**Air cylinder with adjustable end-of-stroke damping**

**Who needs it**
- Small machine builders and repair shops that buy online and fit the cylinder themselves.
- They need a replacement that bolts up first time, doesn't bang at its ends, and can be resealed.

**Ratings**
- 50 mm bore, 75 mm stroke (+1/0).
- Supply: filtered air, normally 6 bar, 10 bar at most; proof pressure 15 bar.
- Moves a guided load of 785 N slowly at 6 bar, both ways.
- Speed up to 800 mm/s.
- Stops 9 kg at 800 mm/s, or 80 kg at 270 mm/s, with damping set by hand at each end.
- Carries 5 kg across the rod's tip, fully out.
- Indoors, 5 to 60 °C.

**Must fit**
- SC 50 brackets at either end: four M6 threads on a 47 mm square, for 8.8 screws at up to 10 N m. This isn't the ISO 15552 face.
- Locating boss at the rod end: 38 mm across, 15 mm long.
- Rod end M16 x 1.5, 32 mm long including its runout; tip 42 mm beyond the boss when retracted.
- Two G1/4 ports (ISO 228). Ports and adjusters all face one side.

**Size and mass**
- Body within 70 x 70 mm.
- Retracted length at most 250 mm, as shipped.
- At most 1.4 kg.

**Selling and returns**
- The rod thread and the adjusters must survive a parcel drop.
- An adjuster must never come out under pressure.
- Bore, stroke and pressure readable on the body.
- Seals replaceable with ordinary hand tools.

**Business**
- 20,000 a year.
- Shelf price about €35; factory cost at most €14.
- The maker is a small pneumatics firm. It assembles by hand at a bench and has no press for closing bodies. Tooling must pay back within two years.

# The design

**What the ratings ask for**

1. **Forces.** The piston has 1,963 mm² pushing. A 20 mm rod leaves 1,649 mm² pulling. At 6 bar that gives 1,178 N out and 990 N in. If friction takes 15%, the weaker direction still has about 840 N for the 785 N load. At 10 bar the push is 1,963 N.

2. **The hardest load is a bracket screw.** At 15 bar, air pulls each of four corners with 1.5 × 1,963 / 4 = 736 N. An M6 screw at 10 N m pulls 10 / (0.2 × 0.006) = 8.3 kN. The corners are sized for the screw.

**Holding the ends on**

3. **Four tie rods clamp a plain tube between two caps.** A body rolled over its caps has fewer pieces, but needs a closing press and can't be resealed. An extruded barrel with screw channels needs its own die and eight tapped holes. With tie rods, the barrel is sawn tube.

4. **Sleeve nuts serve both the tie rod and the bracket.** Each is 11 mm across and 20 mm long, sunk 0.1 mm below the cap's face. The tie rod takes 7 mm of thread from inside and leaves 9.5 mm for the bracket's screw. The steel nut thus carries the screw, not a thread in aluminium. The nut pockets on their 47 mm square lead to a 62 mm cap, with 1.25 mm of metal outside each pocket's mouth.

5. **The tie rods need hard wire.** The nuts are tightened to 6 N m, about 5 kN each, well above the air's 736 N. A bracket screw can raise this to 8.3 kN, or 414 MPa on the thread's 20.1 mm². Normalised C45 yields near 340 MPa, so I specify cold-drawn C45+C with 565 MPa proof stress. Even with all the proof-pressure force added, the stress is 451 MPa.

**A barrel that meets the mass limit**

6. **Aluminium 6063-T6 tube, 55 mm outside, honed to 50.05 mm.** The wall is 2.475 mm, and 15 bar puts about 15 MPa of hoop stress in it. Steel of the same size would add some 0.24 kg and take the estimated 1.26 kg past 1.4 kg. Hard anodising gives the seals a wearing surface. The length is 75.5 travel + 26.5 piston + two 5.5 mm stops = 113 mm.

**Stopping without a bang**

7. **Trapped air does the damping.** A rubber bumper squashing 2 mm would stop 800 mm/s at 160 m/s² on average, and can't be adjusted. A 20 mm air cushion brings that to 16 m/s².

8. **The cushions hide in the caps.** Two 20 mm cushions added to the barrel would make the cylinder about 266 mm long, over the limit. Instead, a 27 mm spigot on each piston face enters a pocket in the cap. The front spigot has to surround the 20 mm rod, and the same diameter behind lets both ends share one seal. Throttling starts about 20 mm before the end, and the seal closes for the last 16 mm.

9. **The cushion seal is also a check valve.** Trapped air presses it on its seat. Incoming air lifts it by 0.5 mm and passes round its rim. Two raised pads in each cap keep the piston off the cap's face, so air reaches it at once and the bleed hole stays open.

10. **A needle sets each bleed.** Three turns of 0.5 mm open about 2.2 mm², less than the 2 mm bleed hole's 3.1 mm², so the needle governs the flow. An O-ring holds the setting. A circlip stops the needle from leaving, and the head lies below the cap's side, out of harm in a parcel.

**Guiding the rod**

11. **The rod is 20 mm C45, ground and hard chromed.** A 16 mm rod would leave no shoulder behind the M16 thread. The 17 mm spanner flats stay outside the wiper when the rod is in.

12. **Two bearings carry the side load.** Fully out, the tip is 133.5 mm from the bush's middle, and the piston's wear ring is 45 mm behind it. For 5 kg (49 N), the bush takes 49 × 178.75 / 45.25 = 194 N and the ring 145 N. Over projected areas that is 0.65 and 0.37 MPa. The ring keeps the aluminium piston off the bore.

**What volume and cost decide**

13. **Caps and piston are die cast in A380.** Some 40,000 caps a year share most of their shape, and casting forms their pockets, bosses and nut seats. Turning the piston from 50 mm bar would start with 0.36 kg for a piece of about 0.11 kg. Machining is left to the faces that seal, locate or guide, and to holes and threads.
   - Eight cored pockets keep the cap's walls even. A narrow core thins the metal between port and needle.
   - That place still freezes last and may be porous. An outside sealer impregnates the caps and tests each at 15 bar.

14. **The small pieces follow their numbers.** 160,000 sleeve nuts justify cold heading. Tie-rod threads are rolled on wire. Needles are turned in brass; cushion seals, wear rings and thread protectors are moulded.

15. **Bought parts:** piston and rod seals, O-rings, PTFE-lined bush, circlips, piston screw and washers, rod nut and labels. Nitrile suits the air and the temperatures. No cables are needed; valve and hoses belong to the host.

**Assembly**

1. Press the bush into the front cap and fold in the rod seal. Fit the cushion seal, barrel O-ring, needle and circlip.
2. Put the O-ring on the rod's pilot and pass the rod in from the front, pilot first, so its M16 thread never crosses the seal.
3. Fit wear ring and seals to the piston. Screw it to the rod at 15 N m with thread locker, holding the rod by its flats.
4. Grease the bore, seals and rod. Slide the barrel on, its mouth centred on the piston by a split fitting sleeve. Add labels, rod nut and thread protector.
5. Fit the completed rear cap with its port in line, then the tie rods and nuts. Tighten crosswise to 6 N m and leak-test.

For service, 6 mm keys open the body, an 8 mm key frees the piston and circlip pliers release the needles.

**Check against the brief**

- Bore and stroke: met as drawn, 50 mm and 113 − 26.5 − 2 × 5.5 = 75.5 mm, midway between the 75 and 76 mm allowed. The tolerances of barrel, piston and caps must together stay within 0.5 mm either way.
- 785 N both ways: to be tested; with 15% friction, about 840 N is left in the weaker direction.
- 800 mm/s: to be tested. The 8 mm passage sees about 31 m/s (1,963 × 0.8 / 50).
- Damping: to be tested. I estimate short pulses of 15 bar at 6 bar supply and 23 bar at 10 bar. The piston seals are rated at 16 bar steady; a gap of about 0.2 mm behind them limits extrusion. But 23 bar is over that rating: their maker must confirm them for such pulses, or higher-rated seals must replace them.
- 5 kg across the tip: bearing pressures are low, 0.65 and 0.37 MPa where the bush and acetal bear over 10 MPa; wear to be tested.
- 15 bar proof: each cap and finished cylinder to be tested.
- Bracket screws: to be tested. A nut's 54 mm² seat sees 154 MPa at 8.3 kN, and A380 yields near 160 MPa. With all of the 736 N from proof pressure added, it would see 168 MPa, over yield. But the metal round a seat backs it: for die-cast AlSi9Cu3, A380's near twin, VDI 2230 allows about 290 MPa under a screw head or nut. This is the weakest spot, kept small to hold the nut within the corner, and it stays open. Before release, screws at 10 N m and air at 15 bar together must leave no seat sunken; if one sinks, nut and corner must grow, for which the 70 mm limit leaves room.
- Bracket, boss, rod and port sizes: met as drawn, each equal to the brief's: four M6 on a 47 mm square at both ends, boss 38 x 15 mm, M16 x 1.5 over 32 mm, tip 57 − 15 = 42 mm beyond the boss, two G1/4; ports and needles face one side.
- Envelope: met, 62 x 62 mm of the 70 x 70 mm allowed, and 225.9 mm of 250 mm with the protector on.
- Mass: about 1.26 kg estimated; to be weighed.
- Temperature and parcel drop: to be tested.
- Captive adjusters: circlip fitted; holding force to be tested.
- Markings: met. The type label gives bore 50 mm, stroke 75 mm and maximum 10 bar on three lines, 4 mm high and 2 mm apart, which take 3 × 4 + 2 × 2 = 16 mm of its 23 mm. The small label gives the order code.
- Resealing: to be tested. Hexagon keys, a 17 mm spanner and circlip pliers take it apart; refitting the hard cushion seals, and the barrel without a fitting sleeve, has to be tried by hand.
- €14 and the tooling's payback: not costed. Die casting, plain tube, headed nuts and rolled threads serve it; outside impregnation works against it. Pieces, bench time and tools have to be priced at 20,000 a year; until then the €35 shelf price isn't shown either.

design.py (build123d, millimetres) builds the pieces and their assembly, and ends with product, the parts list, where each made piece names the folder of its shop programs. Its other words: bodies: what moves as one, the first standing still; joins: how the copies of a body hold; joints: a tree, each at 0 in the pose drawn; holds_by: the pair that keeps a setting, or hand, or load; flexible: thin and springy; stops: copies that meet at the end of a range; order: each copy with the way it comes from, and how far; show: about six seconds of the product at work; stands: false if it is held, hung or bolted down; mounted: what a wall, door or bench holds; yearly: how many are made in a year; spec: the ratings, loads, sizes and flows of such a product; drives: what moves each axis; tools: tool points with their payload.

FILE: design.py
"""SC 50 x 75: a double-acting tie-rod air cylinder with an adjustable air cushion at each end."""

import math

from build123d import *


BORE = 50
STROKE, STROKE_SPARE = 75, 0.5  # sold as 75 +1/0
WORKING_BAR, MAX_BAR, PROOF_BAR = 6, 10, 15
BREAK, FINE_BREAK = 0.3, 0.2  # broken edges
LEAD_IN = 20  # degrees, where a small seal or the bush is pushed past an edge
DRILL_POINT = 140
SQUEEZE = 0.2  # of an O-ring's cord
GROOVE_WIDTH = 1.4  # times the cord
LIP_PRESS = 0.4  # a free lip stands this far into what it seals on

# Caps: z = 0 is the barrel's seat, +z points into the barrel, the port faces +x
CAP = 62
CAP_T = 27.5
CAP_CORNER, CAP_EDGE = 3, 0.6
DRAFT, CORE_DRAFT = 1, 2
SEAT_D, SEAT_H = 56, 0.5
SPIGOT_D, SPIGOT_L = BORE - 0.1, 5
BARREL_RING = (47, 1.5)  # O-ring: bore, cord
BARREL_GROOVE_Z, BARREL_GROOVE_W = 2, 1.9  # clear of the barrel's lead-in: a land on each side of the ring lies in the true bore
PAD_R, PAD_W, PAD_H, PAD_SWEEP = 20.75, 4.5, 0.5, 140  # two arcs on which the piston lands
MOUTH_D = 32.5
MOUTH_L = 2  # the lip that keeps the cushion seal in
CUSHION_GROOVE_D, CUSHION_GROOVE_W = 36.5, 4.5
POCKET_D = 29  # close round the cushion spigot, so that its broken edge backs the seal under its lip
REAR_POCKET_Z, FRONT_POCKET_Z = -24, -19  # floors
TIE_PITCH, TIE_HOLE = 47, 6.8  # SC 50 mounting face: 4 x M6 on a 47 square, for the SC series' own flanges, feet and clevises; it is not the face of ISO 15552
NUT_POCKET_D, NUT_POCKET_DRAFT, NUT_POCKET_FILLET = 12.5, 1.5, 0.5
CAP_WALL, CAP_RIB, CAP_FILLET, CORE_FILLET = 2.5, 2.5, 1.8, 0.6  # round the eight cored pockets of the outer face
CORE_DEPTH, CORE_DEPTH_PORT, CORE_DEPTH_NEEDLE = 23.5, 7, 11.3  # every core keeps a full wall from the port and the needle hole
CORE_SLOT_W, CORE_SLOT_Y, CORE_SLOT_L = 3, -2, 12  # the blade that cores out the thick place between port and needle
PORT_RIB_Y = 2.5
PORT_BOSS_D = 18.6  # the metal round the port, where it bulges into the next pocket
RIB_ANGLES = (43, 90, 135, 180, 225, 270, 315)  # from the port side, past the port, round to the needle
REAR_HUB_D, FRONT_HUB_D = 36, 40
BOSS_D, BOSS_L, BOSS_CHAMFER = 38, 15, 0.8  # SC 50 locating boss

# Port and cushion passages: square to the cap's drafted side, from which their depths count
PORT_D, PORT_PITCH, PORT_CORE = 13.157, 1.337, 11.8  # G1/4, ISO 228: an R1/4 fitting seals in the thread, a G1/4 one by its O-ring on the cap's flat side
PORT_Y, PORT_Z, PORT_MOUTH = 8.5, -11, 14
PORT_THREAD_DEPTH, PORT_CORE_DEPTH = 15.5, 17.5  # the tap's lead leaves the 12 of full thread of ISO 1179-1
PASSAGE_D, PASSAGE_DEPTH = 8, 24.5
NEEDLE_Y, NEEDLE_Z = -10, -9.5
NEEDLE_MOUTH_D = 9
NEEDLE_BORE = 8
NEEDLE_M, NEEDLE_PITCH, NEEDLE_TAP_DEPTH, NEEDLE_CORE_DEPTH = 5, 0.5, 14, 15.5
ORIFICE_D, ORIFICE_DEPTH = 2.5, 23
BLEED_X, BLEED_D = 18, 2
BLEED_LEAD_D, BLEED_LEAD_L = 2.6, 7  # the mouth is cored, and keeps its cast skin past the seal grooves

# Cushion needle, and the circlip that keeps it from being screwed out under pressure
NEEDLE_TURNS, NEEDLE_SET = 3, 1  # from shut to the circlip; open as delivered
NEEDLE_SPARE = 0.5  # under the head when shut, so that the cone always seats first
NEEDLE_HEAD_D, NEEDLE_HEAD_L = NEEDLE_BORE - 0.1, 2.8
NEEDLE_RING = (6, 1)
NEEDLE_RELIEF_D, NEEDLE_RELIEF_L, NEEDLE_THREAD_L = 4.3, 1.2, 5.7  # shut, the thread ends short of the bleed hole and of the tap's lead
NEEDLE_STEM_D, NEEDLE_TIP_D, NEEDLE_CONE = 3.2, 1.5, 12
NEEDLE_KEY, NEEDLE_KEY_DEPTH, NEEDLE_KEY_MOUTH = 2.55, 2, 3.2  # for a 2.5 key, ISO 2936
NEEDLE_PILOT_D, NEEDLE_PILOT_DEPTH = 2.6, 2.3
CLIP_T, CLIP_W, CLIP_LUG, CLIP_HOLE, CLIP_GAP = 0.8, 1.3, 2.5, 1, 2.4  # DIN 472 9 x 0.8
CLIP_GROOVE_D, CLIP_GROOVE_W, CLIP_EDGE = 9.4, 0.9, 0.9  # DIN 472

# Cushion seal: it floats in its groove, and lets incoming air round its rim
CUSHION_FLOAT, CUSHION_HEEL, CUSHION_RIM, CUSHION_LIP = 0.5, 2, 1.2, 1.6
CUSHION_PRESS, CUSHION_CROWN = 0.5, 0.4  # how far the lip's edge stands into the spigot, and under the seal's top
CUSHION_NOTCHES, CUSHION_NOTCH_W, CUSHION_NOTCH_H = 6, 6, 1.2
CUSHION_SHORE = 90  # Shore A: hard nitrile, so that the trapped air doesn't drive the heel into the pocket

# Piston: z = 0 is its rear face
PISTON_L = 26.5
FLANGE_D, FLANGE_L = 47, 3
LAND_D = BORE - 0.4  # so close behind the seals that the cushion's pulses don't extrude their heels
PISTON_SEAL_ID, PISTON_SEAL_H, PISTON_SEAL_BASE, PISTON_GROOVE_W = 42, 4, 1.8, 4.25
WEAR_T, WEAR_W, WEAR_RUN, WEAR_PLAY, WEAR_GAP, WEAR_DRAFT = 1.5, 7.8, 0.15, 0.2, 2, 0.6
SPEAR_D, SPEAR_L = 27, 21  # the cushion spigots: each nose throttles from 20 before the end, and seals for the last 16
NOSE_D, NOSE_L, NOSE_R = 25, 7, 1
RECESS_ID, RECESS_OD, RECESS_DRAFT = 29, 36.5, 2.5
RECESS_DEPTH = 11
RIBS, RIB_W, RIB_FILLET, RIB_TURN = 4, 1.5, 1.2, 13
SCREW_WELL_D = 20
SCREW_WELL_DEPTH, SCREW_WELL_DRAFT = 29, 1.5
WEB_T, WEB_HOLE = 7, 11
ROD_WELL_D = 20.4

# Piston rod: z = 0 is the end that bears on the piston's web
ROD = 20
ROD_D, ROD_CHROME = ROD - 0.07, 0.02  # f7 once it is plated
ROD_OUT = 57  # tip to front cap, rod in
ROD_M, ROD_PITCH, ROD_THREAD_L = 16, 1.5, 32  # SC 50 rod end M16 x 1.5
ROD_RELIEF_D, ROD_RELIEF_L, ROD_CHAMFER = 13.8, 3, 1.2
FLATS, FLATS_L = 17, 8
PILOT_BORE, PILOT_BORE_L, PILOT_PLAY, PILOT_L = 18, 13, 0.06, 14
PILOT_RING, PILOT_RING_Z = (15, 1.5), 7
SCREW_M, SCREW_PITCH, SCREW_L, SCREW_HEAD_D, SCREW_KEY = 10, 1.5, 25, 16, 8  # ISO 4762
ROD_TAP_DEPTH, ROD_DRILL_DEPTH = 19, 24
LOCK_WASHER_ID, LOCK_WASHER_D, LOCK_WASHER_T = 10.2, 16, 2.5  # DIN 7980
SHIM_ID, SHIM_D, SHIM_T = 10, 16, 1  # DIN 988; it keeps the lock washer's ends out of the aluminium
ROD_NUT_AF, ROD_NUT_T, ROD_NUT_BEVEL = 24, 8, 1.5  # ISO 4035
ROD_NUT_GAP, ROD_NUT_TURN = 0.5, 30  # parked by the shoulder, until it locks the load's clevis
PROTECTOR_D, PROTECTOR_L, PROTECTOR_EDGE, PROTECTOR_DRAFT = 17.5, 23.5, 1.5, 0.5
PROTECTOR_WALL = 0.9

# Rod guide in the front cap
BUSH_OD, BUSH_L, BUSH_LEAD, BUSH_JOINT = 23, 15, 1, 0.3  # ISO 3547, as fitted: it is sold 0.05 larger than its H7 seat
THROAT_D = 20.6
ROD_SEAL_OD, ROD_SEAL_H, ROD_SEAL_GROOVE_W, WIPER_L = 28, 5, 5.5, 2
ROD_SEAL_BASE = 3  # solid rubber under the lips
WIPER_MOUTH_D, WIPER_MOUTH_L = 22.5, 1.5  # the shoulder round it backs the seal's heel

# Barrel, tie rods and labels
BARREL_D, BARREL_LEAD, BARREL_LEAD_ANGLE = 55, 1.3, 30  # the mouth is wider than a piston seal's free lip
BARREL_BORE = BORE + 0.05  # as honed; 50 H9 once it is anodised
TIE_M, TIE_THREAD_PITCH, TIE_WIRE, TIE_THREAD_L, TIE_CHAMFER = 6, 1, 5.3, 8, 0.5  # the wire rolls to 6g; threads so short that neither nut can rob the other
TIE_GRADE, TIE_PROOF_MPA = "C45+C, EN 10277", 565  # cold drawn and not annealed: the rod bears the whole pull of a bracket's screw
SLEEVE_D, SLEEVE_L, SLEEVE_KEY, SLEEVE_KEY_DEPTH = 11, 20, 6.1, 3.5  # its seat bears the whole pull of an M6 8.8 screw
SLEEVE_SUNK = 0.1  # under the mounting face: a bracket's screw draws the nut up to the bracket
MOUNT_DEPTH = 9.5  # thread left free in each sleeve nut for a bracket's screw
LABEL_T, LABEL_TURN = 0.1, 9
TYPE_LABEL, TYPE_LABEL_Y = (52, 23, 2), 53  # along the barrel, round it, corners
TYPE_TEXT = f"BORE {BORE} mm / STROKE {STROKE} mm / MAX {MAX_BAR} bar"  # three lines along the barrel, 4 high and 2 apart
CODE_LABEL, CODE_LABEL_Y = (16, 11, 0.5), 17


def tan(degrees):
    return math.tan(math.radians(degrees))


def drill_point(d):
    return d / 2 / tan(DRILL_POINT / 2)


def groove(ring, bore):
    """Root diameter and width of the groove for an O-ring that seals in this bore."""
    return bore - 2 * ring[1] * (1 - SQUEEZE), ring[1] * GROOVE_WIDTH


# Sizes that follow from those above
STOP_Z = SPIGOT_L + PAD_H
BARREL_GROOVE_D = groove(BARREL_RING, BARREL_BORE)[0]
TRAVEL = STROKE + STROKE_SPARE
BARREL_L = TRAVEL + PISTON_L + 2 * STOP_Z
CUSHION_TOP = SPIGOT_L - MOUTH_L
CUSHION_SEAT = CUSHION_TOP - CUSHION_GROOVE_W
BOSS_Z = -CAP_T - BOSS_L
BUSH_Z = FRONT_POCKET_Z - BUSH_L
ROD_SEAL_Z = BOSS_Z + WIPER_MOUTH_L
BARREL_RING_Z = BARREL_GROOVE_Z + BARREL_GROOVE_W / 2
BARREL_MOUTH = BARREL_BORE + 2 * BARREL_LEAD * tan(BARREL_LEAD_ANGLE)
NUT_POCKET_DEPTH = SLEEVE_L + SLEEVE_SUNK
NUT_SEAT_Z = NUT_POCKET_DEPTH - CAP_T
NEEDLE_CORE = NEEDLE_M - NEEDLE_PITCH
NEEDLE_SEAT_DEPTH = NEEDLE_CORE_DEPTH + drill_point(NEEDLE_CORE - ORIFICE_D)
NEEDLE_MOUTH_DEPTH = CLIP_EDGE + CLIP_GROOVE_W
NEEDLE_OPEN_DEPTH = CLIP_EDGE + CLIP_T
NEEDLE_SHUT_DEPTH = NEEDLE_OPEN_DEPTH + NEEDLE_TURNS * NEEDLE_PITCH
NEEDLE_BORE_DEPTH = NEEDLE_SHUT_DEPTH + NEEDLE_HEAD_L + NEEDLE_SPARE
NEEDLE_SEAT_Z = NEEDLE_SHUT_DEPTH - NEEDLE_SEAT_DEPTH
NEEDLE_CONE_Z = NEEDLE_SEAT_Z + (NEEDLE_STEM_D - ORIFICE_D) / 2 / tan(NEEDLE_CONE)
NEEDLE_TIP_Z = NEEDLE_SEAT_Z - (ORIFICE_D - NEEDLE_TIP_D) / 2 / tan(NEEDLE_CONE)
NEEDLE_THREAD_Z = -NEEDLE_HEAD_L - NEEDLE_THREAD_L
WEAR_ID = BARREL_BORE - WEAR_RUN - 2 * WEAR_T
WEAR_GROOVE_W = WEAR_W + 2 * WEAR_PLAY
WEB_Z = SCREW_WELL_DEPTH - SPEAR_L
SCREW_WELL_FLOOR_D = SCREW_WELL_D - 2 * SCREW_WELL_DEPTH * tan(SCREW_WELL_DRAFT)
ROD_SEAT_Z = WEB_Z + WEB_T
PILOT_BORE_Z = ROD_SEAT_Z + PILOT_BORE_L
ROD_WELL_Z = PILOT_BORE_Z + (ROD_WELL_D - PILOT_BORE) / 2 / tan(LEAD_IN)
PILOT_D = PILOT_BORE - PILOT_PLAY
PILOT_CONE_L = (ROD_D - PILOT_D) / 2 / tan(LEAD_IN)
ROD_L = BARREL_L + CAP_T + ROD_OUT - STOP_Z - ROD_SEAT_Z
SHOULDER_Z = ROD_L - ROD_THREAD_L
TIE_L = BARREL_L - 2 * (NUT_SEAT_Z - SLEEVE_L + SLEEVE_KEY_DEPTH + MOUNT_DEPTH)
REAR, FRONT = 1, -1  # the caps mirror each other, so that their ports stand in line
ON_FLOOR = (Align.CENTER, Align.CENTER, Align.MIN)


def half_section(points):
    """The outline (diameter, z) of a round piece or bore, on one side of the z axis."""
    with BuildSketch(Plane.XZ) as outline:
        with BuildLine():
            Polyline(*[(d / 2, z) for d, z in points], close=True)
        make_face()
    return outline.sketch


def ring_section(inner, outer, z, width):
    return half_section([(inner, z), (outer, z), (outer, z + width), (inner, z + width)])


def rims(shape, d, z):
    """The round edges of diameter d at height z."""
    return shape.edges().filter_by(GeomType.CIRCLE).filter_by(lambda e: abs(2 * e.radius - d) < 1e-3 and abs(e.arc_center.Z - z) < 1e-3)


def side_plane(y, z):
    """On the cap's port side, looking out."""
    return Plane((CAP / 2 - (CAP_T + z) * tan(DRAFT), y, z), x_dir=(0, 1, 0), z_dir=(1, 0, tan(DRAFT)))


def in_side(y, z, depth):
    return side_plane(y, z).offset(-depth).origin


def cored(outline, depth, angle, radius=CORE_FILLET):
    """The steel that forms a pocket: it rises from the outline and narrows by the draft angle."""
    with BuildPart() as core:
        extrude(outline, amount=depth, dir=(0, 0, 1))
        draft(core.faces().filter_by(Plane.XY, reverse=True), Plane.XY.offset(outline.center().Z), angle)
        fillet(core.edges().group_by(Axis.Z)[-1], radius)
    return core.part


def port_boss(hand):
    """Round toward the outer face, and drafted from there to the inner one."""
    with BuildPart() as boss:
        with BuildSketch(Plane.YZ):
            with Locations((hand * PORT_Y, PORT_Z)):
                Circle(PORT_BOSS_D / 2)
                Trapezoid(PORT_BOSS_D - 2 * PORT_Z * tan(CORE_DRAFT), -PORT_Z, 90 + CORE_DRAFT, align=(Align.CENTER, Align.MIN))
        extrude(amount=CAP / 2)
    return boss.part


def cap_block(hand, hub_d):
    """The square of a cap, with all that the die forms in it."""
    with BuildPart() as block:
        with BuildSketch(Plane.XY.offset(-CAP_T)):
            RectangleRounded(CAP, CAP, CAP_CORNER)
        extrude(amount=CAP_T - SEAT_H, taper=DRAFT)
        fillet(block.edges().group_by(Axis.Z)[-1], CAP_EDGE)

        with BuildSketch(Plane.XY.offset(-CAP_T), mode=Mode.PRIVATE) as pockets:
            Rectangle(CAP - 2 * CAP_WALL, CAP - 2 * CAP_WALL)
            Circle(hub_d / 2, mode=Mode.SUBTRACT)
            with GridLocations(TIE_PITCH, TIE_PITCH, 2, 2):
                Circle(NUT_POCKET_D / 2 + CAP_WALL, mode=Mode.SUBTRACT)
            with Locations(*[Rot(Z=hand * angle) * Pos(CAP / 2) for angle in RIB_ANGLES]):
                Rectangle(CAP, CAP_RIB, mode=Mode.SUBTRACT)
            with Locations((CAP / 2, hand * PORT_RIB_Y)):
                Rectangle(CAP, CAP_RIB, mode=Mode.SUBTRACT)
            fillet(pockets.vertices(), CAP_FILLET)
        boss = port_boss(hand)
        for pocket in pockets.sketch.faces():
            at = pocket.center()
            if at.X < abs(at.Y):
                add(cored(pocket, CORE_DEPTH, CORE_DRAFT) - boss, mode=Mode.SUBTRACT)
            else:
                add(cored(pocket, CORE_DEPTH_PORT if hand * at.Y > 0 else CORE_DEPTH_NEEDLE, CORE_DRAFT), mode=Mode.SUBTRACT)
        inner, outer = hub_d / 2 + CAP_WALL / 2, CAP / 2 - 1.5 * CAP_WALL
        with BuildSketch(Plane.XY.offset(CORE_DEPTH_NEEDLE - CAP_T), mode=Mode.PRIVATE) as slot:
            with Locations(((inner + outer) / 2, hand * CORE_SLOT_Y)):
                SlotOverall(outer - inner, CORE_SLOT_W)
        add(cored(slot.sketch.face(), CORE_SLOT_L, CORE_DRAFT), mode=Mode.SUBTRACT)

        with BuildSketch(Plane.XY.offset(-CAP_T), mode=Mode.PRIVATE) as nut_pocket:
            Circle(NUT_POCKET_D / 2)
        pin = cored(nut_pocket.sketch.face(), NUT_POCKET_DEPTH, NUT_POCKET_DRAFT, NUT_POCKET_FILLET)
        with GridLocations(TIE_PITCH, TIE_PITCH, 2, 2):
            add(pin, mode=Mode.SUBTRACT)
        with BuildSketch(Plane.XY.offset(-SEAT_H)):
            with GridLocations(TIE_PITCH, TIE_PITCH, 2, 2):
                Circle(TIE_HOLE / 2)
        extrude(amount=NUT_SEAT_Z + SEAT_H, taper=CORE_DRAFT, mode=Mode.SUBTRACT)
        with Locations((0, 0, -SEAT_H)), GridLocations(TIE_PITCH, TIE_PITCH, 2, 2):
            CounterSinkHole(TIE_M / 2, TIE_HOLE / 2 + BREAK, depth=CAP_WALL, counter_sink_angle=90)
    return block.part


def stop_pads(hand):
    """Two arcs; the bleed hole opens in one of the gaps between them."""
    gap = math.degrees(math.atan2(hand * NEEDLE_Y, BLEED_X))
    with BuildSketch(Plane.XY.offset(SPIGOT_L)) as pads:
        for middle in (gap - 90, gap + 90):
            with BuildLine(mode=Mode.PRIVATE) as path:
                CenterArc((0, 0), PAD_R, middle - PAD_SWEEP / 2, PAD_SWEEP)
            SlotArc(path.wire(), PAD_W)
    return pads.sketch


def bleed_lead(hand):
    with BuildPart() as lead:
        with BuildSketch(Plane.XY.offset(SPIGOT_L)):
            with Locations((BLEED_X, hand * NEEDLE_Y)):
                Circle(BLEED_LEAD_D / 2)
        extrude(amount=-BLEED_LEAD_L, taper=CORE_DRAFT)
    return lead.part


def cushion_pocket(step_z, floor_z):
    with BuildPart() as pocket:
        for d, top, bottom in ((MOUTH_D, SPIGOT_L, step_z), (POCKET_D, step_z, floor_z)):
            with BuildSketch(Plane.XY.offset(top)):
                Circle(d / 2)
            extrude(amount=bottom - top, taper=CORE_DRAFT)
        fillet(pocket.edges().group_by(Axis.Z)[0], CORE_FILLET)
    return pocket.part


def port_hole():
    with BuildPart() as hole:
        revolve(half_section([
            (0, 0), (PORT_MOUTH, 0), (PORT_D, (PORT_D - PORT_MOUTH) / 2), (PORT_D, -PORT_THREAD_DEPTH),
            (PORT_CORE, -PORT_THREAD_DEPTH), (PORT_CORE, -PORT_CORE_DEPTH),
            (PASSAGE_D, -PORT_CORE_DEPTH - drill_point(PORT_CORE - PASSAGE_D)), (PASSAGE_D, -PASSAGE_DEPTH), (0, -PASSAGE_DEPTH)]), Axis.Z)
    return hole.part


def needle_hole():
    with BuildPart() as hole:
        revolve(half_section([
            (0, 0), (NEEDLE_MOUTH_D + 2 * BREAK, 0), (NEEDLE_MOUTH_D, -BREAK), (NEEDLE_MOUTH_D, -NEEDLE_MOUTH_DEPTH),
            (NEEDLE_BORE + 2 * BREAK, -NEEDLE_MOUTH_DEPTH), (NEEDLE_BORE, -NEEDLE_MOUTH_DEPTH - BREAK / tan(30)), (NEEDLE_BORE, -NEEDLE_BORE_DEPTH),
            (NEEDLE_M, -NEEDLE_BORE_DEPTH), (NEEDLE_M, -NEEDLE_TAP_DEPTH), (NEEDLE_CORE, -NEEDLE_TAP_DEPTH), (NEEDLE_CORE, -NEEDLE_CORE_DEPTH),
            (ORIFICE_D, -NEEDLE_SEAT_DEPTH), (ORIFICE_D, -ORIFICE_DEPTH), (0, -ORIFICE_DEPTH)]), Axis.Z)
        revolve(ring_section(NEEDLE_BORE, CLIP_GROOVE_D, -NEEDLE_MOUTH_DEPTH, CLIP_GROOVE_W), Axis.Z)
    return hole.part


def cap_body(hand, hub_d, floor_z):
    """What both caps share: spigot, stop pads, cushion pocket, port, needle hole and bleed hole."""
    with BuildPart() as cap:
        add(cap_block(hand, hub_d))
        with Locations((0, 0, -SEAT_H)):
            Cylinder(SEAT_D / 2, SEAT_H, align=ON_FLOOR)
        Cylinder(SPIGOT_D / 2, SPIGOT_L, align=ON_FLOOR)
        chamfer(rims(cap, SPIGOT_D, SPIGOT_L), BREAK)
        revolve(ring_section(BARREL_GROOVE_D, BORE, BARREL_GROOVE_Z, BARREL_GROOVE_W), Axis.Z, mode=Mode.SUBTRACT)
        extrude(stop_pads(hand), amount=PAD_H, dir=(0, 0, 1))

        add(cushion_pocket(CUSHION_SEAT, floor_z), mode=Mode.SUBTRACT)
        with Locations((0, 0, SPIGOT_L)):
            CounterSinkHole(SPEAR_D / 2, MOUTH_D / 2 + BREAK, depth=SPIGOT_L, counter_sink_angle=90)
        revolve(ring_section(SPEAR_D, CUSHION_GROOVE_D, CUSHION_SEAT, CUSHION_GROOVE_W), Axis.Z, mode=Mode.SUBTRACT)
        with Locations((0, 0, CUSHION_SEAT)):
            CounterSinkHole(SPEAR_D / 2, POCKET_D / 2 + FINE_BREAK, depth=SPIGOT_L, counter_sink_angle=90)

        with Locations(side_plane(hand * PORT_Y, PORT_Z)):
            add(port_hole(), mode=Mode.SUBTRACT)
        with Locations(side_plane(hand * NEEDLE_Y, NEEDLE_Z)):
            add(needle_hole(), mode=Mode.SUBTRACT)
        add(bleed_lead(hand), mode=Mode.SUBTRACT)
        with Locations((BLEED_X, hand * NEEDLE_Y, SPIGOT_L)):
            Hole(BLEED_D / 2, SPIGOT_L - NEEDLE_Z)
    return cap.part


def make_rear_cap():
    with BuildPart() as cap:
        add(cap_body(REAR, REAR_HUB_D, REAR_POCKET_Z))
    return cap.part


def make_front_cap():
    with BuildPart() as cap:
        add(cap_body(FRONT, FRONT_HUB_D, FRONT_POCKET_Z))
        with Locations((0, 0, BOSS_Z)):
            Cylinder(BOSS_D / 2, BOSS_L, align=ON_FLOOR)
        chamfer(rims(cap, BOSS_D, BOSS_Z), BOSS_CHAMFER)
        revolve(half_section([
            (0, FRONT_POCKET_Z), (BUSH_OD + 2 * BUSH_LEAD * tan(LEAD_IN), FRONT_POCKET_Z), (BUSH_OD, FRONT_POCKET_Z - BUSH_LEAD),
            (BUSH_OD, BUSH_Z), (THROAT_D, BUSH_Z), (THROAT_D, ROD_SEAL_Z), (WIPER_MOUTH_D, ROD_SEAL_Z),
            (WIPER_MOUTH_D, BOSS_Z + BREAK), (WIPER_MOUTH_D + 2 * BREAK, BOSS_Z), (0, BOSS_Z)]), Axis.Z, mode=Mode.SUBTRACT)
        revolve(ring_section(THROAT_D, ROD_SEAL_OD, ROD_SEAL_Z, ROD_SEAL_GROOVE_W), Axis.Z, mode=Mode.SUBTRACT)
        chamfer(rims(cap, WIPER_MOUTH_D, ROD_SEAL_Z), FINE_BREAK)
    return cap.part


def make_barrel():
    with BuildPart() as barrel:
        revolve(half_section([
            (BARREL_MOUTH, 0), (BARREL_D, 0), (BARREL_D, BARREL_L), (BARREL_MOUTH, BARREL_L),
            (BARREL_BORE, BARREL_L - BARREL_LEAD), (BARREL_BORE, BARREL_LEAD)]), Axis.Z)
        chamfer(rims(barrel, BARREL_D, 0) + rims(barrel, BARREL_D, BARREL_L), BREAK)
    return barrel.part


def piston_recesses():
    """The cored ring in each face of the piston, parted by thin ribs."""
    with BuildPart() as recesses:
        with BuildSketch(mode=Mode.PRIVATE) as ring:
            Circle(RECESS_OD / 2)
            Circle(RECESS_ID / 2, mode=Mode.SUBTRACT)
            with PolarLocations(0, RIBS // 2, angular_range=180):
                Rectangle(BORE, RIB_W, mode=Mode.SUBTRACT)
            fillet(ring.vertices(), RIB_FILLET)
        for sector in ring.sketch.faces():
            add(cored(sector, RECESS_DEPTH, RECESS_DRAFT))
        mirror(about=Plane.XY.offset(PISTON_L / 2))
    return recesses.part


def make_piston():
    tip = PISTON_L + SPEAR_L
    with BuildPart() as piston:
        revolve(half_section([
            (0, -SPEAR_L), (NOSE_D, -SPEAR_L), (SPEAR_D, NOSE_L - SPEAR_L), (SPEAR_D, 0), (FLANGE_D, 0), (FLANGE_D, FLANGE_L),
            (PISTON_SEAL_ID, FLANGE_L), (PISTON_SEAL_ID, FLANGE_L + PISTON_GROOVE_W), (LAND_D, FLANGE_L + PISTON_GROOVE_W),
            (LAND_D, (PISTON_L - WEAR_GROOVE_W) / 2), (WEAR_ID, (PISTON_L - WEAR_GROOVE_W) / 2), (WEAR_ID, PISTON_L / 2), (0, PISTON_L / 2)]), Axis.Z)
        fillet(rims(piston, NOSE_D, -SPEAR_L), NOSE_R)
        chamfer(rims(piston, FLANGE_D, 0), BREAK)
        mirror(about=Plane.XY.offset(PISTON_L / 2))
        add(piston_recesses(), mode=Mode.SUBTRACT)

        revolve(half_section([(0, -SPEAR_L), (SCREW_WELL_D, -SPEAR_L), (SCREW_WELL_FLOOR_D, WEB_Z), (0, WEB_Z)]), Axis.Z, mode=Mode.SUBTRACT)
        fillet(rims(piston, SCREW_WELL_FLOOR_D, WEB_Z), CORE_FILLET)
        chamfer(rims(piston, SCREW_WELL_D, -SPEAR_L), BREAK)
        revolve(half_section([
            (0, tip), (ROD_WELL_D + 2 * BREAK, tip), (ROD_WELL_D, tip - BREAK),
            (ROD_WELL_D, ROD_WELL_Z), (PILOT_BORE, PILOT_BORE_Z),
            (PILOT_BORE, ROD_SEAT_Z), (0, ROD_SEAT_Z)]), Axis.Z, mode=Mode.SUBTRACT)
        Hole(WEB_HOLE / 2)
    return piston.part


def make_piston_rod():
    root, width = groove(PILOT_RING, PILOT_BORE)
    core = SCREW_M - SCREW_PITCH
    with BuildPart() as rod:
        revolve(half_section([
            (0, 0), (PILOT_D, 0), (PILOT_D, PILOT_L), (ROD_D, PILOT_L + PILOT_CONE_L), (ROD_D, SHOULDER_Z),
            (ROD_RELIEF_D, SHOULDER_Z), (ROD_RELIEF_D, SHOULDER_Z + ROD_RELIEF_L), (ROD_M, SHOULDER_Z + ROD_RELIEF_L),
            (ROD_M, ROD_L), (0, ROD_L)]), Axis.Z)
        chamfer(rims(rod, ROD_M, ROD_L), ROD_CHAMFER)
        chamfer(rims(rod, PILOT_D, 0) + rims(rod, ROD_D, SHOULDER_Z), 2 * BREAK)
        revolve(ring_section(root, ROD, PILOT_RING_Z - width / 2, width), Axis.Z, mode=Mode.SUBTRACT)
        revolve(half_section([
            (0, 0), (SCREW_M + 2 * BREAK, 0), (SCREW_M, BREAK), (SCREW_M, ROD_TAP_DEPTH), (core, ROD_TAP_DEPTH), (core, ROD_DRILL_DEPTH),
            (0, ROD_DRILL_DEPTH + drill_point(core))]), Axis.Z, mode=Mode.SUBTRACT)
        with BuildSketch(Plane.XY.offset(SHOULDER_Z)):
            with GridLocations(0, FLATS + ROD, 1, 2):
                Rectangle(ROD, ROD)
        extrude(amount=-FLATS_L, mode=Mode.SUBTRACT)
    return rod.part


def make_needle():
    """z = 0 is the top of the head, which stops against the circlip."""
    root, width = groove(NEEDLE_RING, NEEDLE_BORE)
    neck = -NEEDLE_HEAD_L - NEEDLE_RELIEF_L
    with BuildPart() as needle:
        revolve(half_section([
            (0, 0), (NEEDLE_HEAD_D, 0), (NEEDLE_HEAD_D, -NEEDLE_HEAD_L),
            (NEEDLE_RELIEF_D, -NEEDLE_HEAD_L), (NEEDLE_RELIEF_D, neck), (NEEDLE_M, neck), (NEEDLE_M, NEEDLE_THREAD_Z),
            (NEEDLE_STEM_D, NEEDLE_THREAD_Z), (NEEDLE_STEM_D, NEEDLE_CONE_Z), (NEEDLE_TIP_D, NEEDLE_TIP_Z), (0, NEEDLE_TIP_Z)]), Axis.Z)
        chamfer(rims(needle, NEEDLE_M, NEEDLE_THREAD_Z), BREAK)
        revolve(ring_section(root, NEEDLE_BORE, -(NEEDLE_HEAD_L + width) / 2, width), Axis.Z, mode=Mode.SUBTRACT)
        revolve(half_section([
            (0, 0), (NEEDLE_KEY_MOUTH, 0), (NEEDLE_PILOT_D, (NEEDLE_PILOT_D - NEEDLE_KEY_MOUTH) / 2),
            (NEEDLE_PILOT_D, -NEEDLE_PILOT_DEPTH), (0, -NEEDLE_PILOT_DEPTH - drill_point(NEEDLE_PILOT_D))]), Axis.Z, mode=Mode.SUBTRACT)
        with BuildSketch():
            RegularPolygon(NEEDLE_KEY / 2, 6, major_radius=False)
        extrude(amount=-NEEDLE_KEY_DEPTH, mode=Mode.SUBTRACT)
    return needle.part


def make_cushion_seal():
    """z = 0 is the heel, which the trapped air presses on its seat; the lip points into the barrel."""
    outer, rim_h = CUSHION_GROOVE_D - 2 * CUSHION_FLOAT, CUSHION_GROOVE_W - CUSHION_FLOAT
    lip, top = SPEAR_D - 2 * CUSHION_PRESS, rim_h + MOUTH_L + BREAK
    hollow = outer - 2 * CUSHION_RIM
    with BuildPart() as seal:
        revolve(half_section([
            (SPEAR_D + 2 * BREAK, 0), (outer, 0), (outer, rim_h), (hollow, rim_h), (hollow - BREAK, CUSHION_HEEL),
            (MOUTH_D - 4 * BREAK, CUSHION_HEEL), (SPEAR_D + 2 * CUSHION_LIP, top), (SPEAR_D + BREAK, top), (lip, top - CUSHION_CROWN)]), Axis.Z)
        with BuildSketch(Plane.XY.offset(rim_h)):
            with PolarLocations(outer / 2, CUSHION_NOTCHES):
                Rectangle(3 * CUSHION_RIM, CUSHION_NOTCH_W)
        extrude(amount=-CUSHION_NOTCH_H, mode=Mode.SUBTRACT)
    return seal.part


def make_wear_ring():
    outer, lean = WEAR_ID + 2 * WEAR_T, WEAR_W * tan(WEAR_DRAFT)
    with BuildPart() as ring:
        revolve(half_section([(WEAR_ID, 0), (outer, 0), (outer - lean, WEAR_W / 2), (WEAR_ID + lean, WEAR_W / 2)]), Axis.Z)
        mirror(about=Plane.XY)
        with Locations((0, BORE / 2)):
            Box(WEAR_GAP, BORE / 2, 2 * WEAR_W, mode=Mode.SUBTRACT)
    return ring.part


def make_tie_rod():
    with BuildPart() as rod:
        Cylinder(TIE_WIRE / 2, TIE_L, align=ON_FLOOR)
        with Locations((0, 0, 0), (0, 0, TIE_L - TIE_THREAD_L)):
            Cylinder(TIE_M / 2, TIE_THREAD_L, align=ON_FLOOR)
        chamfer(rims(rod, TIE_M, 0) + rims(rod, TIE_M, TIE_L), TIE_CHAMFER)
    return rod.part


def make_sleeve_nut():
    """It bears on z = 0. The tie rod takes the inner end of its thread, a bracket's screw the rest."""
    with BuildPart() as nut:
        Cylinder(SLEEVE_D / 2, SLEEVE_L, align=ON_FLOOR)
        chamfer(nut.edges().filter_by(GeomType.CIRCLE), FINE_BREAK)
        with BuildSketch(Plane.XY.offset(SLEEVE_L)):
            RegularPolygon(SLEEVE_KEY / 2, 6, major_radius=False)
        extrude(amount=-SLEEVE_KEY_DEPTH, mode=Mode.SUBTRACT)
        Hole(TIE_M / 2)
        chamfer(rims(nut, TIE_M, 0), FINE_BREAK)
    return nut.part


def protector_body(d, length, edge):
    with BuildPart() as body:
        with BuildSketch():
            Circle(d / 2)
        extrude(amount=length, taper=PROTECTOR_DRAFT)
        fillet(body.edges().group_by(Axis.Z)[-1], edge)
    return body.part


def make_protector():
    """Drawn free: it is stretched over the rod's thread, whose crests bite into it."""
    with BuildPart() as protector:
        add(protector_body(PROTECTOR_D, PROTECTOR_L, PROTECTOR_EDGE))
        add(protector_body(PROTECTOR_D - 2 * PROTECTOR_WALL, PROTECTOR_L - PROTECTOR_WALL, CORE_FILLET), mode=Mode.SUBTRACT)
    return protector.part


def label(length, width, corner):
    """A film that lies on the barrel, whose axis is z; its middle is at +y."""
    chord = BARREL_D * math.sin(width / BARREL_D)
    with BuildPart() as film:
        revolve(ring_section(BARREL_D, BARREL_D + 2 * LABEL_T, -length, 2 * length), Axis.Z)
        with BuildSketch(Plane.XZ):
            RectangleRounded(chord, length, corner)
        extrude(amount=-BARREL_D, mode=Mode.INTERSECT)
    return film.part


def make_type_label():
    return label(*TYPE_LABEL)


def make_code_label():
    return label(*CODE_LABEL)


# Bought parts


def make_o_ring(bore, cord):
    with BuildPart() as ring:
        Torus((bore + cord) / 2, cord / 2)
    return ring.part


def u_cup(inner, outer, height, base):
    """Section of a lip seal: heel on z = 0, lips toward +z."""
    w = outer - inner
    return [(inner + 0.06 * w, 0), (outer - 0.1 * w, 0), (outer - 0.1 * w, 0.35 * height), (outer + 2 * LIP_PRESS, 0.85 * height), (outer - 0.08 * w, height),
            (outer - 0.25 * w, height), (outer - 0.44 * w, base), (inner + 0.44 * w, base), (inner + 0.25 * w, height),
            (inner + 0.08 * w, height), (inner - 2 * LIP_PRESS, 0.85 * height), (inner + 0.06 * w, 0.35 * height)]


def make_piston_seal():
    with BuildPart() as seal:
        revolve(half_section(u_cup(PISTON_SEAL_ID, BORE, PISTON_SEAL_H, PISTON_SEAL_BASE)), Axis.Z)
    return seal.part


def make_rod_seal():
    with BuildPart() as seal:
        revolve(half_section(u_cup(ROD, ROD_SEAL_OD, ROD_SEAL_H, ROD_SEAL_BASE)), Axis.Z)
        revolve(half_section([(ROD + 0.6, 0), (ROD - LIP_PRESS, -WIPER_L), (ROD + 1, -WIPER_L), (WIPER_MOUTH_D - FINE_BREAK, 0)]), Axis.Z)
    return seal.part


def make_bush():
    small = BUSH_OD - 2 * BUSH_LEAD * tan(LEAD_IN)
    with BuildPart() as bush:
        revolve(half_section([(ROD, 0), (small, 0), (BUSH_OD, BUSH_LEAD), (BUSH_OD, BUSH_L - BUSH_LEAD), (small, BUSH_L), (ROD, BUSH_L)]), Axis.Z)
        chamfer(rims(bush, ROD, 0) + rims(bush, ROD, BUSH_L), BREAK)
        with Locations((0, -BUSH_OD / 2)):
            Box(BUSH_JOINT, BUSH_OD / 2, 3 * BUSH_L, mode=Mode.SUBTRACT)
    return bush.part


def make_piston_screw():
    with BuildPart() as screw:
        Cylinder(SCREW_HEAD_D / 2, SCREW_M, align=ON_FLOOR)
        with Locations((0, 0, -SCREW_L)):
            Cylinder(SCREW_M / 2, SCREW_L, align=ON_FLOOR)
        chamfer(rims(screw, SCREW_HEAD_D, SCREW_M), 3 * BREAK)
        chamfer(rims(screw, SCREW_M, -SCREW_L), 2 * BREAK)
        with BuildSketch(Plane.XY.offset(SCREW_M)):
            RegularPolygon(SCREW_KEY / 2, 6, major_radius=False)
        extrude(amount=-0.55 * SCREW_M, mode=Mode.SUBTRACT)
    return screw.part


def make_lock_washer():
    with BuildPart() as washer:
        Cylinder(LOCK_WASHER_D / 2, LOCK_WASHER_T, align=ON_FLOOR)
        Hole(LOCK_WASHER_ID / 2)
        with Locations(Location((LOCK_WASHER_D / 2, 0, LOCK_WASHER_T / 2), (30, 0, 0))):
            Box(LOCK_WASHER_D / 2, BREAK, 4 * LOCK_WASHER_T, mode=Mode.SUBTRACT)
    return washer.part


def make_shim():
    with BuildPart() as shim:
        Cylinder(SHIM_D / 2, SHIM_T, align=ON_FLOOR)
        Hole(SHIM_ID / 2)
    return shim.part


def make_circlip():
    """Sprung into its groove; the needle's key passes between its lugs."""
    outer = CLIP_GROOVE_D / 2
    reach, across = outer - CLIP_LUG + CLIP_HOLE, CLIP_GAP / 2 + CLIP_HOLE
    turn = math.asin(across / reach)
    with BuildPart() as clip:
        with BuildSketch() as flat:
            Circle(outer + CLIP_W)
            with Locations((0, -0.2 * CLIP_W)):
                Circle(outer - 0.8 * CLIP_W, mode=Mode.SUBTRACT)
            with Locations(Rot(Z=math.degrees(turn)) * Pos(-CLIP_GAP / 4, -outer)):
                Rectangle(2 * CLIP_HOLE + CLIP_GAP / 2, 2 * CLIP_LUG)
            mirror(about=Plane.YZ)
            Circle(outer, mode=Mode.INTERSECT)
            Rectangle(CLIP_GAP, 2 * outer, align=(Align.CENTER, Align.MAX), mode=Mode.SUBTRACT)
            fillet(flat.vertices(), 0.2 * CLIP_W)
            with Locations(*[(side * across, -reach * math.cos(turn)) for side in (-1, 1)]):
                Circle(CLIP_HOLE / 2, mode=Mode.SUBTRACT)
        extrude(amount=CLIP_T)
    return clip.part


def make_rod_nut():
    corners = ROD_NUT_AF / math.cos(math.radians(30))
    with BuildPart() as nut:
        revolve(half_section([(ROD_M, 0), (ROD_NUT_AF, 0), (corners, ROD_NUT_BEVEL), (corners, ROD_NUT_T - ROD_NUT_BEVEL), (ROD_NUT_AF, ROD_NUT_T), (ROD_M, ROD_NUT_T)]), Axis.Z)
        with BuildSketch():
            RegularPolygon(corners / 2, 6)
        extrude(amount=ROD_NUT_T, mode=Mode.INTERSECT)
    return nut.part


# Places: the rod points along +y, the barrel begins at y = 0, the ports face -x
AXIS_Z = CAP / 2


def on_axis(y, way=1):
    return Location(Plane((0, y, AXIS_Z), x_dir=(-1, 0, 0), z_dir=(0, way, 0)))


def in_needle_hole(hand, depth):
    return CAP_AT[hand] * Location(side_plane(hand * NEEDLE_Y, NEEDLE_Z)) * Pos(Z=-depth)

CAP_AT = {REAR: on_axis(0), FRONT: on_axis(BARREL_L, -1)}
PISTON_AT = on_axis(STOP_Z) * Rot(Z=RIB_TURN)
ROD_AT = PISTON_AT * Pos(Z=ROD_SEAT_Z)
NEEDLE_AT = {hand: in_needle_hole(hand, NEEDLE_SHUT_DEPTH - NEEDLE_SET * NEEDLE_PITCH) for hand in CAP_AT}
CORNERS = GridLocations(TIE_PITCH, TIE_PITCH, 2, 2).local_locations
TURN_OVER = Rot(Y=180)

if __name__ == "__main__":
    needle, circlip, cushion_seal, piston_seal = make_needle(), make_circlip(), make_cushion_seal(), make_piston_seal()
    tie_rod, sleeve_nut = make_tie_rod(), make_sleeve_nut()
    barrel_ring, needle_ring = make_o_ring(*BARREL_RING), make_o_ring(*NEEDLE_RING)
    assembly = Compound(children=[
        CAP_AT[FRONT] * make_front_cap(),  # Front cap-1
        CAP_AT[REAR] * make_rear_cap(),  # Rear cap-1
        on_axis(0) * make_barrel(),  # Barrel-1
        *[on_axis((BARREL_L - TIE_L) / 2) * corner * tie_rod for corner in CORNERS],  # Tie rod
        *[cap * corner * Pos(Z=NUT_SEAT_Z) * TURN_OVER * sleeve_nut for cap in CAP_AT.values() for corner in CORNERS],  # Sleeve nut
        *[cap * Pos(Z=BARREL_RING_Z) * barrel_ring for cap in CAP_AT.values()],  # Barrel O-ring
        *[cap * Pos(Z=CUSHION_SEAT) * cushion_seal for cap in CAP_AT.values()],  # Cushion seal
        *[place * needle for place in NEEDLE_AT.values()],  # Cushion needle
        *[place * Pos(Z=-NEEDLE_HEAD_L / 2) * needle_ring for place in NEEDLE_AT.values()],  # Needle O-ring
        *[in_needle_hole(hand, NEEDLE_OPEN_DEPTH) * circlip for hand in CAP_AT],  # Needle circlip
        CAP_AT[FRONT] * Pos(Z=BUSH_Z) * Rot(Z=90) * make_bush(),  # Rod bush-1
        CAP_AT[FRONT] * Pos(Z=ROD_SEAL_Z) * make_rod_seal(),  # Rod seal-1
        PISTON_AT * make_piston(),  # Piston-1
        PISTON_AT * Pos(Z=FLANGE_L + PISTON_GROOVE_W) * TURN_OVER * piston_seal,  # Piston seal-1
        PISTON_AT * Pos(Z=PISTON_L - FLANGE_L - PISTON_GROOVE_W) * piston_seal,  # Piston seal-2
        PISTON_AT * Pos(Z=PISTON_L / 2) * make_wear_ring(),  # Wear ring-1
        PISTON_AT * Pos(Z=WEB_Z) * TURN_OVER * make_shim(),  # Shim washer-1
        PISTON_AT * Pos(Z=WEB_Z - SHIM_T) * TURN_OVER * make_lock_washer(),  # Lock washer-1
        PISTON_AT * Pos(Z=WEB_Z - SHIM_T - LOCK_WASHER_T) * TURN_OVER * make_piston_screw(),  # Piston screw-1
        ROD_AT * make_piston_rod(),  # Piston rod-1
        ROD_AT * Pos(Z=PILOT_RING_Z) * make_o_ring(*PILOT_RING),  # Rod O-ring-1
        ROD_AT * Pos(Z=SHOULDER_Z + ROD_NUT_GAP) * Rot(Z=ROD_NUT_TURN) * make_rod_nut(),  # Rod nut-1
        ROD_AT * Pos(Z=ROD_L + PROTECTOR_WALL - PROTECTOR_L) * make_protector(),  # Thread protector-1
        on_axis(TYPE_LABEL_Y) * Rot(Z=LABEL_TURN) * make_type_label(),  # Type label-1
        on_axis(CODE_LABEL_Y) * Rot(Z=LABEL_TURN) * make_code_label(),  # Code label-1
    ])


def copies(name, first, last):
    return [f"{name}-{k}" for k in range(first, last + 1)]


def thread(male, d, pitch, start, end):
    return {"male": male, "d": d, "pitch": pitch, "from": list(start), "to": list(end)}


def cap_threads(hand):
    return [thread(False, d, pitch, *[in_side(hand * y, z, depth) for depth in depths]) for d, pitch, y, z, depths in (
        (PORT_D, PORT_PITCH, PORT_Y, PORT_Z, (0, PORT_THREAD_DEPTH)),
        (NEEDLE_M, NEEDLE_PITCH, NEEDLE_Y, NEEDLE_Z, (NEEDLE_BORE_DEPTH, NEEDLE_TAP_DEPTH)))]


def o_ring(ring):
    return {"bought": "ORING {}x{}".format(*ring), "material": "rubber NBR", "finish": "black rubber"}


def in_cap(hand, x, y, z):
    return list((CAP_AT[hand] * Pos(x, hand * y, z)).position)


def needle_axis(hand):
    return list(NEEDLE_AT[hand].z_axis.direction)


def cap_steps(hand, k):
    """Seals, needle and circlip go into a cap."""
    inside, side = [0, hand, 0], needle_axis(hand)
    return [{"put": [f"Cushion seal-{k}"], "from": inside, "travel": 10},
            {"put": [f"Barrel O-ring-{k}"], "from": inside, "travel": 10},
            {"group": f"needle {k}", "steps": [{"put": [f"Cushion needle-{k}"]}, {"put": [f"Needle O-ring-{k}"], "from": side, "travel": 5}]},
            {"put": [f"@needle {k}"], "from": side, "travel": 25},
            {"put": [f"Needle circlip-{k}"], "from": side, "travel": 5}]


def thrust(bar):
    return round(bar / 10 * math.pi / 4 * BORE**2)


FORWARD, BACKWARD = [0, 1, 0], [0, -1, 0]
ROD_TIP = [0, BARREL_L + CAP_T + ROD_OUT, AXIS_Z]
NEEDLES = {REAR: ("rear needle", 1, "Rear cap-1"), FRONT: ("front needle", 2, "Front cap-1")}
PORTS = {hand: in_cap(hand, CAP / 2 - 2, PORT_Y, PORT_Z) for hand in CAP_AT}
NEEDLE_SHUT, NEEDLE_OPEN = -360 * NEEDLE_SET, 360 * (NEEDLE_TURNS - NEEDLE_SET)

# Supply: filtered air at 1 to 10 bar from the host's five-port valve; the rear port drives the rod out, the front port in.
# There are no cables, boards or sensors. The stop button is the host's, and dumps the air.
product = {
    "name": "SC 50 x 75 tie-rod air cylinder with adjustable cushions",
    "yearly": 20000,
    "pieces": {
        # after machining, a sealer vacuum-impregnates the caps with resin and leak-tests each at the proof pressure
        "Front cap": {"folder": "front_cap", "material": "aluminium A380", "finish": "black paint", "threads": cap_threads(FRONT)},
        "Rear cap": {"folder": "rear_cap", "material": "aluminium A380", "finish": "black paint", "threads": cap_threads(REAR)},
        "Barrel": {"folder": "barrel", "material": "aluminium 6063-T6", "finish": "satin anodised aluminium"},
        "Piston": {"folder": "piston", "material": "aluminium A380", "finish": "aluminium"},
        "Piston rod": {"folder": "piston_rod", "material": "steel C45", "finish": "chrome", "threads": [
            thread(True, ROD_M, ROD_PITCH, (0, 0, SHOULDER_Z + ROD_RELIEF_L), (0, 0, ROD_L)),
            thread(False, SCREW_M, SCREW_PITCH, (0, 0, 0), (0, 0, ROD_TAP_DEPTH))]},
        # the tie rods' true grade is cold-drawn C45+C, bought with a certificate of its proof stress
        "Tie rod": {"folder": "tie_rod", "material": "steel C45", "finish": "zinc steel", "threads": [
            thread(True, TIE_M, TIE_THREAD_PITCH, (0, 0, z), (0, 0, z + TIE_THREAD_L)) for z in (0, TIE_L - TIE_THREAD_L)]},
        "Sleeve nut": {"folder": "sleeve_nut", "material": "cold-heading steel C10C", "finish": "zinc steel", "threads": [
            thread(False, TIE_M, TIE_THREAD_PITCH, (0, 0, 0), (0, 0, SLEEVE_L - SLEEVE_KEY_DEPTH))]},
        "Cushion needle": {"folder": "needle", "material": "brass C360", "finish": "nickel", "threads": [
            thread(True, NEEDLE_M, NEEDLE_PITCH, (0, 0, -NEEDLE_HEAD_L - NEEDLE_RELIEF_L), (0, 0, NEEDLE_THREAD_Z))]},
        "Cushion seal": {"folder": "cushion_seal", "material": "rubber NBR", "finish": "black rubber"},
        "Wear ring": {"folder": "wear_ring", "material": "acetal (POM)", "finish": "white plastic", "flexible": True},
        "Thread protector": {"folder": "protector", "material": "TPE", "finish": "#d81e1e plastic", "flexible": True},
        "Type label": {"bought": "self-adhesive polyester label {} x {}, printed: {}".format(*TYPE_LABEL[:2], TYPE_TEXT), "material": "PET", "finish": "#c9cbd4 plastic", "grams": 0.17},
        "Code label": {"bought": "self-adhesive polyester label {} x {}, printed: order code".format(*CODE_LABEL), "material": "PET", "finish": "#d8261e plastic", "grams": 0.03},
        # 16 bar is the seals' steady rating; the cushion's short pulses, up to 23 bar at the highest supply, are borne by the close land behind them
        "Piston seal": {"bought": f"pneumatic piston lip seal {BORE} x {PISTON_SEAL_ID} x {PISTON_SEAL_H}, NBR u-cup, 16 bar", "material": "rubber NBR", "finish": "black rubber", "grams": 2},
        "Rod seal": {"bought": f"pneumatic rod seal with wiper {ROD} x {ROD_SEAL_OD} x {ROD_SEAL_H + WIPER_L}, NBR, 16 bar", "material": "rubber NBR", "finish": "black rubber", "grams": 1.6},
        "Rod bush": {"bought": f"wrapped composite bush {ROD} x {BUSH_OD} x {BUSH_L}", "material": "mild steel strip with sintered bronze and PTFE lining", "finish": "tin-plated steel", "grams": 11.4},
        "Barrel O-ring": o_ring(BARREL_RING),
        "Needle O-ring": o_ring(NEEDLE_RING),
        "Rod O-ring": o_ring(PILOT_RING),
        "Piston screw": {"bought": f"ISO4762 M{SCREW_M}x{SCREW_L}", "finish": "blackened steel"},
        "Lock washer": {"bought": "spring lock washer M10, DIN 7980, square section, 10.2 x 16 x 2.5", "material": "spring steel", "finish": "zinc steel", "grams": 1.96},
        "Shim washer": {"bought": "shim ring 10 x 16 x 1, steel, DIN 988", "material": "steel strip, cold rolled", "finish": "steel", "grams": 0.96},
        "Needle circlip": {"bought": f"bore circlip DIN 472 {NEEDLE_MOUTH_D} x {CLIP_T}, groove {CLIP_GROOVE_D} x {CLIP_GROOVE_W}", "material": "spring steel", "finish": "blackened spring steel", "grams": 0.16},
        "Rod nut": {"bought": f"ISO4035 M{ROD_M}x{ROD_PITCH}", "finish": "zinc steel"},
    },
    "bodies": {
        "cylinder": ["Front cap-1", "Rear cap-1", "Barrel-1"],
        "rod": ["Piston-1", "Piston rod-1", "Piston seal-1", "Piston seal-2", "Wear ring-1", "Shim washer-1", "Lock washer-1", "Piston screw-1", "Rod O-ring-1", "Rod nut-1", "Thread protector-1"],
        **{name: [f"Cushion needle-{k}", f"Needle O-ring-{k}"] for name, k, cap in NEEDLES.values()},
    },
    "joins": [
        ["Rod bush-1", "Front cap-1", "press"],
        *[[f"Needle circlip-{k}", cap, "snap"] for name, k, cap in NEEDLES.values()],
        ["Wear ring-1", "Piston-1", "snap"],  # split, and sprung over the land into its groove
        ["Piston screw-1", "Piston rod-1", "glue"],  # thread locker
        ["Thread protector-1", "Piston rod-1", "press"],
        ["Type label-1", "Barrel-1", "glue"],
        ["Code label-1", "Barrel-1", "glue"],
    ],
    "joints": [
        # air drives the slide; nothing keys the round piston, so the rod can be turned by hand to line up its load
        {"name": "rod", "type": "turn-slide", "on": "cylinder", "moves": "rod", "at": [0, STOP_Z, AXIS_Z], "axis": FORWARD, "range": [0, TRAVEL]},
        *[{"name": name, "type": "screw", "on": "cylinder", "moves": name, "at": list(NEEDLE_AT[hand].position), "axis": needle_axis(hand), "pitch": NEEDLE_PITCH,
           "range": [NEEDLE_SHUT, NEEDLE_OPEN], "holds_by": [f"Needle O-ring-{k}", cap]} for hand, (name, k, cap) in NEEDLES.items()],
    ],
    "stops": [
        {"joint": "rod.slide", "at": 0, "between": ["Piston-1", "Rear cap-1"]},
        {"joint": "rod.slide", "at": TRAVEL, "between": ["Piston-1", "Front cap-1"]},
        *[{"joint": name, "at": NEEDLE_SHUT, "between": [f"Cushion needle-{k}", cap]} for name, k, cap in NEEDLES.values()],
        *[{"joint": name, "at": NEEDLE_OPEN, "between": [f"Cushion needle-{k}", f"Needle circlip-{k}"]} for name, k, cap in NEEDLES.values()],
    ],
    # the forces are those of the outward stroke; inward they are 16% less, by the rod's area
    "drives": [{"joint": "rod.slide", "by": ["Barrel-1", "Piston-1"], "rated": thrust(WORKING_BAR), "peak": thrust(MAX_BAR), "speed": 800}],
    # the rated load is 785 N along the axis, on guides of its own. A cushion takes 3 J: 9 kg at 800 mm/s, or 80 kg at 270 mm/s; more needs the host's shock absorber
    # 5 kg is what the tip carries across the axis
    "tools": [{"on": "Piston rod-1", "at": ROD_TIP, "payload_kg": 5}],
    "stands": False,
    "mounted": copies("Sleeve nut", 5, 8),  # bolted to the host through the front four, by M6 8.8 screws at 10 N m at most; the rear four serve as well
    "order": [
        {"put": ["Front cap-1"]},
        {"put": ["Rod bush-1"], "from": BACKWARD, "travel": 45},
        {"put": ["Rod seal-1"], "from": FORWARD, "travel": 10},
        *cap_steps(FRONT, 2),
        {"group": "rod", "steps": [{"put": ["Piston rod-1"]}, {"put": ["Rod O-ring-1"], "from": BACKWARD, "travel": 10}]},
        {"put": ["@rod"], "from": FORWARD, "travel": 140},
        {"group": "piston", "steps": [
            {"put": ["Piston-1"]},
            {"put": ["Wear ring-1"], "from": BACKWARD, "travel": 40},
            {"put": ["Piston seal-1"], "from": BACKWARD, "travel": 30},
            {"put": ["Piston seal-2"], "from": FORWARD, "travel": 30}]},
        {"put": ["@piston"], "from": BACKWARD, "travel": 40},
        {"put": ["Shim washer-1"], "from": BACKWARD, "travel": 32},
        {"put": ["Lock washer-1"], "from": BACKWARD, "travel": 35},
        {"put": ["Piston screw-1"], "from": BACKWARD, "travel": 55},  # to 15 N m, with the rod held by its flats
        {"put": ["Barrel-1"], "from": BACKWARD, "travel": 135},  # bore, seals and rod greased; a split fitting sleeve centres the mouth on the piston
        {"put": ["Type label-1", "Code label-1"], "from": [0, 0, 1], "travel": 15},
        {"put": ["Rod nut-1"], "from": FORWARD, "travel": 185},
        {"put": ["Thread protector-1"], "from": FORWARD, "travel": 190},
        {"group": "rear cap", "steps": [{"put": ["Rear cap-1"]}, *cap_steps(REAR, 1)]},
        {"put": ["@rear cap"], "from": BACKWARD, "travel": 175},
        {"put": copies("Tie rod", 1, 4), "from": BACKWARD, "travel": 160},
        {"put": copies("Sleeve nut", 5, 8), "from": FORWARD, "travel": 25},
        {"put": copies("Sleeve nut", 1, 4), "from": BACKWARD, "travel": 210},  # crosswise, to 6 N m; then both chambers are leak-tested
    ],
    "show": [
        {"move": {"rod.slide": TRAVEL - SPEAR_L}, "seconds": 0.6},
        {"move": {"rod.slide": TRAVEL}, "seconds": 0.6},
        {"move": {"rod.slide": SPEAR_L}, "seconds": 0.6},
        {"move": {"rod.slide": 0}, "seconds": 0.6},
        {"move": {"rear needle": NEEDLE_OPEN, "front needle": NEEDLE_OPEN, "rod.turn": 90}, "seconds": 1.2},
        {"move": {"rod.slide": TRAVEL}, "seconds": 0.7},
        {"move": {"rod.slide": 0}, "seconds": 0.7},
        {"move": {"rear needle": 0, "front needle": 0, "rod.turn": 0}, "seconds": 1},
    ],
    "spec": {
        "size": [CAP, 2 * CAP_T + BARREL_L + ROD_OUT, CAP],
        "grams": 1260,
        "mates": [["Rear cap-1", "G1/4"], ["Front cap-1", "G1/4"], ["Piston rod-1", "M16x1.5"],
                  ["Rear cap-1", f"holes {TIE_PITCH}"], ["Front cap-1", f"holes {TIE_PITCH}"], ["Sleeve nut-1", f"M{TIE_M}"], ["Sleeve nut-5", f"M{TIE_M}"]],
        "loads": [{"in": "Barrel-1", "bar": MAX_BAR}, {"on": "Piston rod-1", "newtons": thrust(MAX_BAR), "way": BACKWARD, "at": ROD_TIP}],
        "work": [{"drive": "rod.slide", "by": "fluid", "out": "rod.slide", "travel": STROKE, "newtons": round(0.85 * thrust(WORKING_BAR)), "rated": thrust(WORKING_BAR)}],
        "flows": [
            # from each port into its end of the barrel
            *[{"of": "air", "bar": MAX_BAR, "in": PORTS[hand], "out": in_cap(hand, 0, PAD_R, 2 * STOP_Z), "open": {"rod.slide": STROKE / 2}, "bore": 5} for hand in CAP_AT],
            # at the end of the stroke, out past the needle
            *[{"of": "air", "bar": MAX_BAR, "in": in_cap(hand, BLEED_X, NEEDLE_Y, 0), "out": PORTS[hand],
               "open": {"rod.slide": end, NEEDLES[hand][0]: NEEDLE_OPEN}, "shut": {"rod.slide": end, NEEDLES[hand][0]: NEEDLE_SHUT}} for hand, end in ((REAR, 0), (FRONT, TRAVEL))],
        ],
    },
}
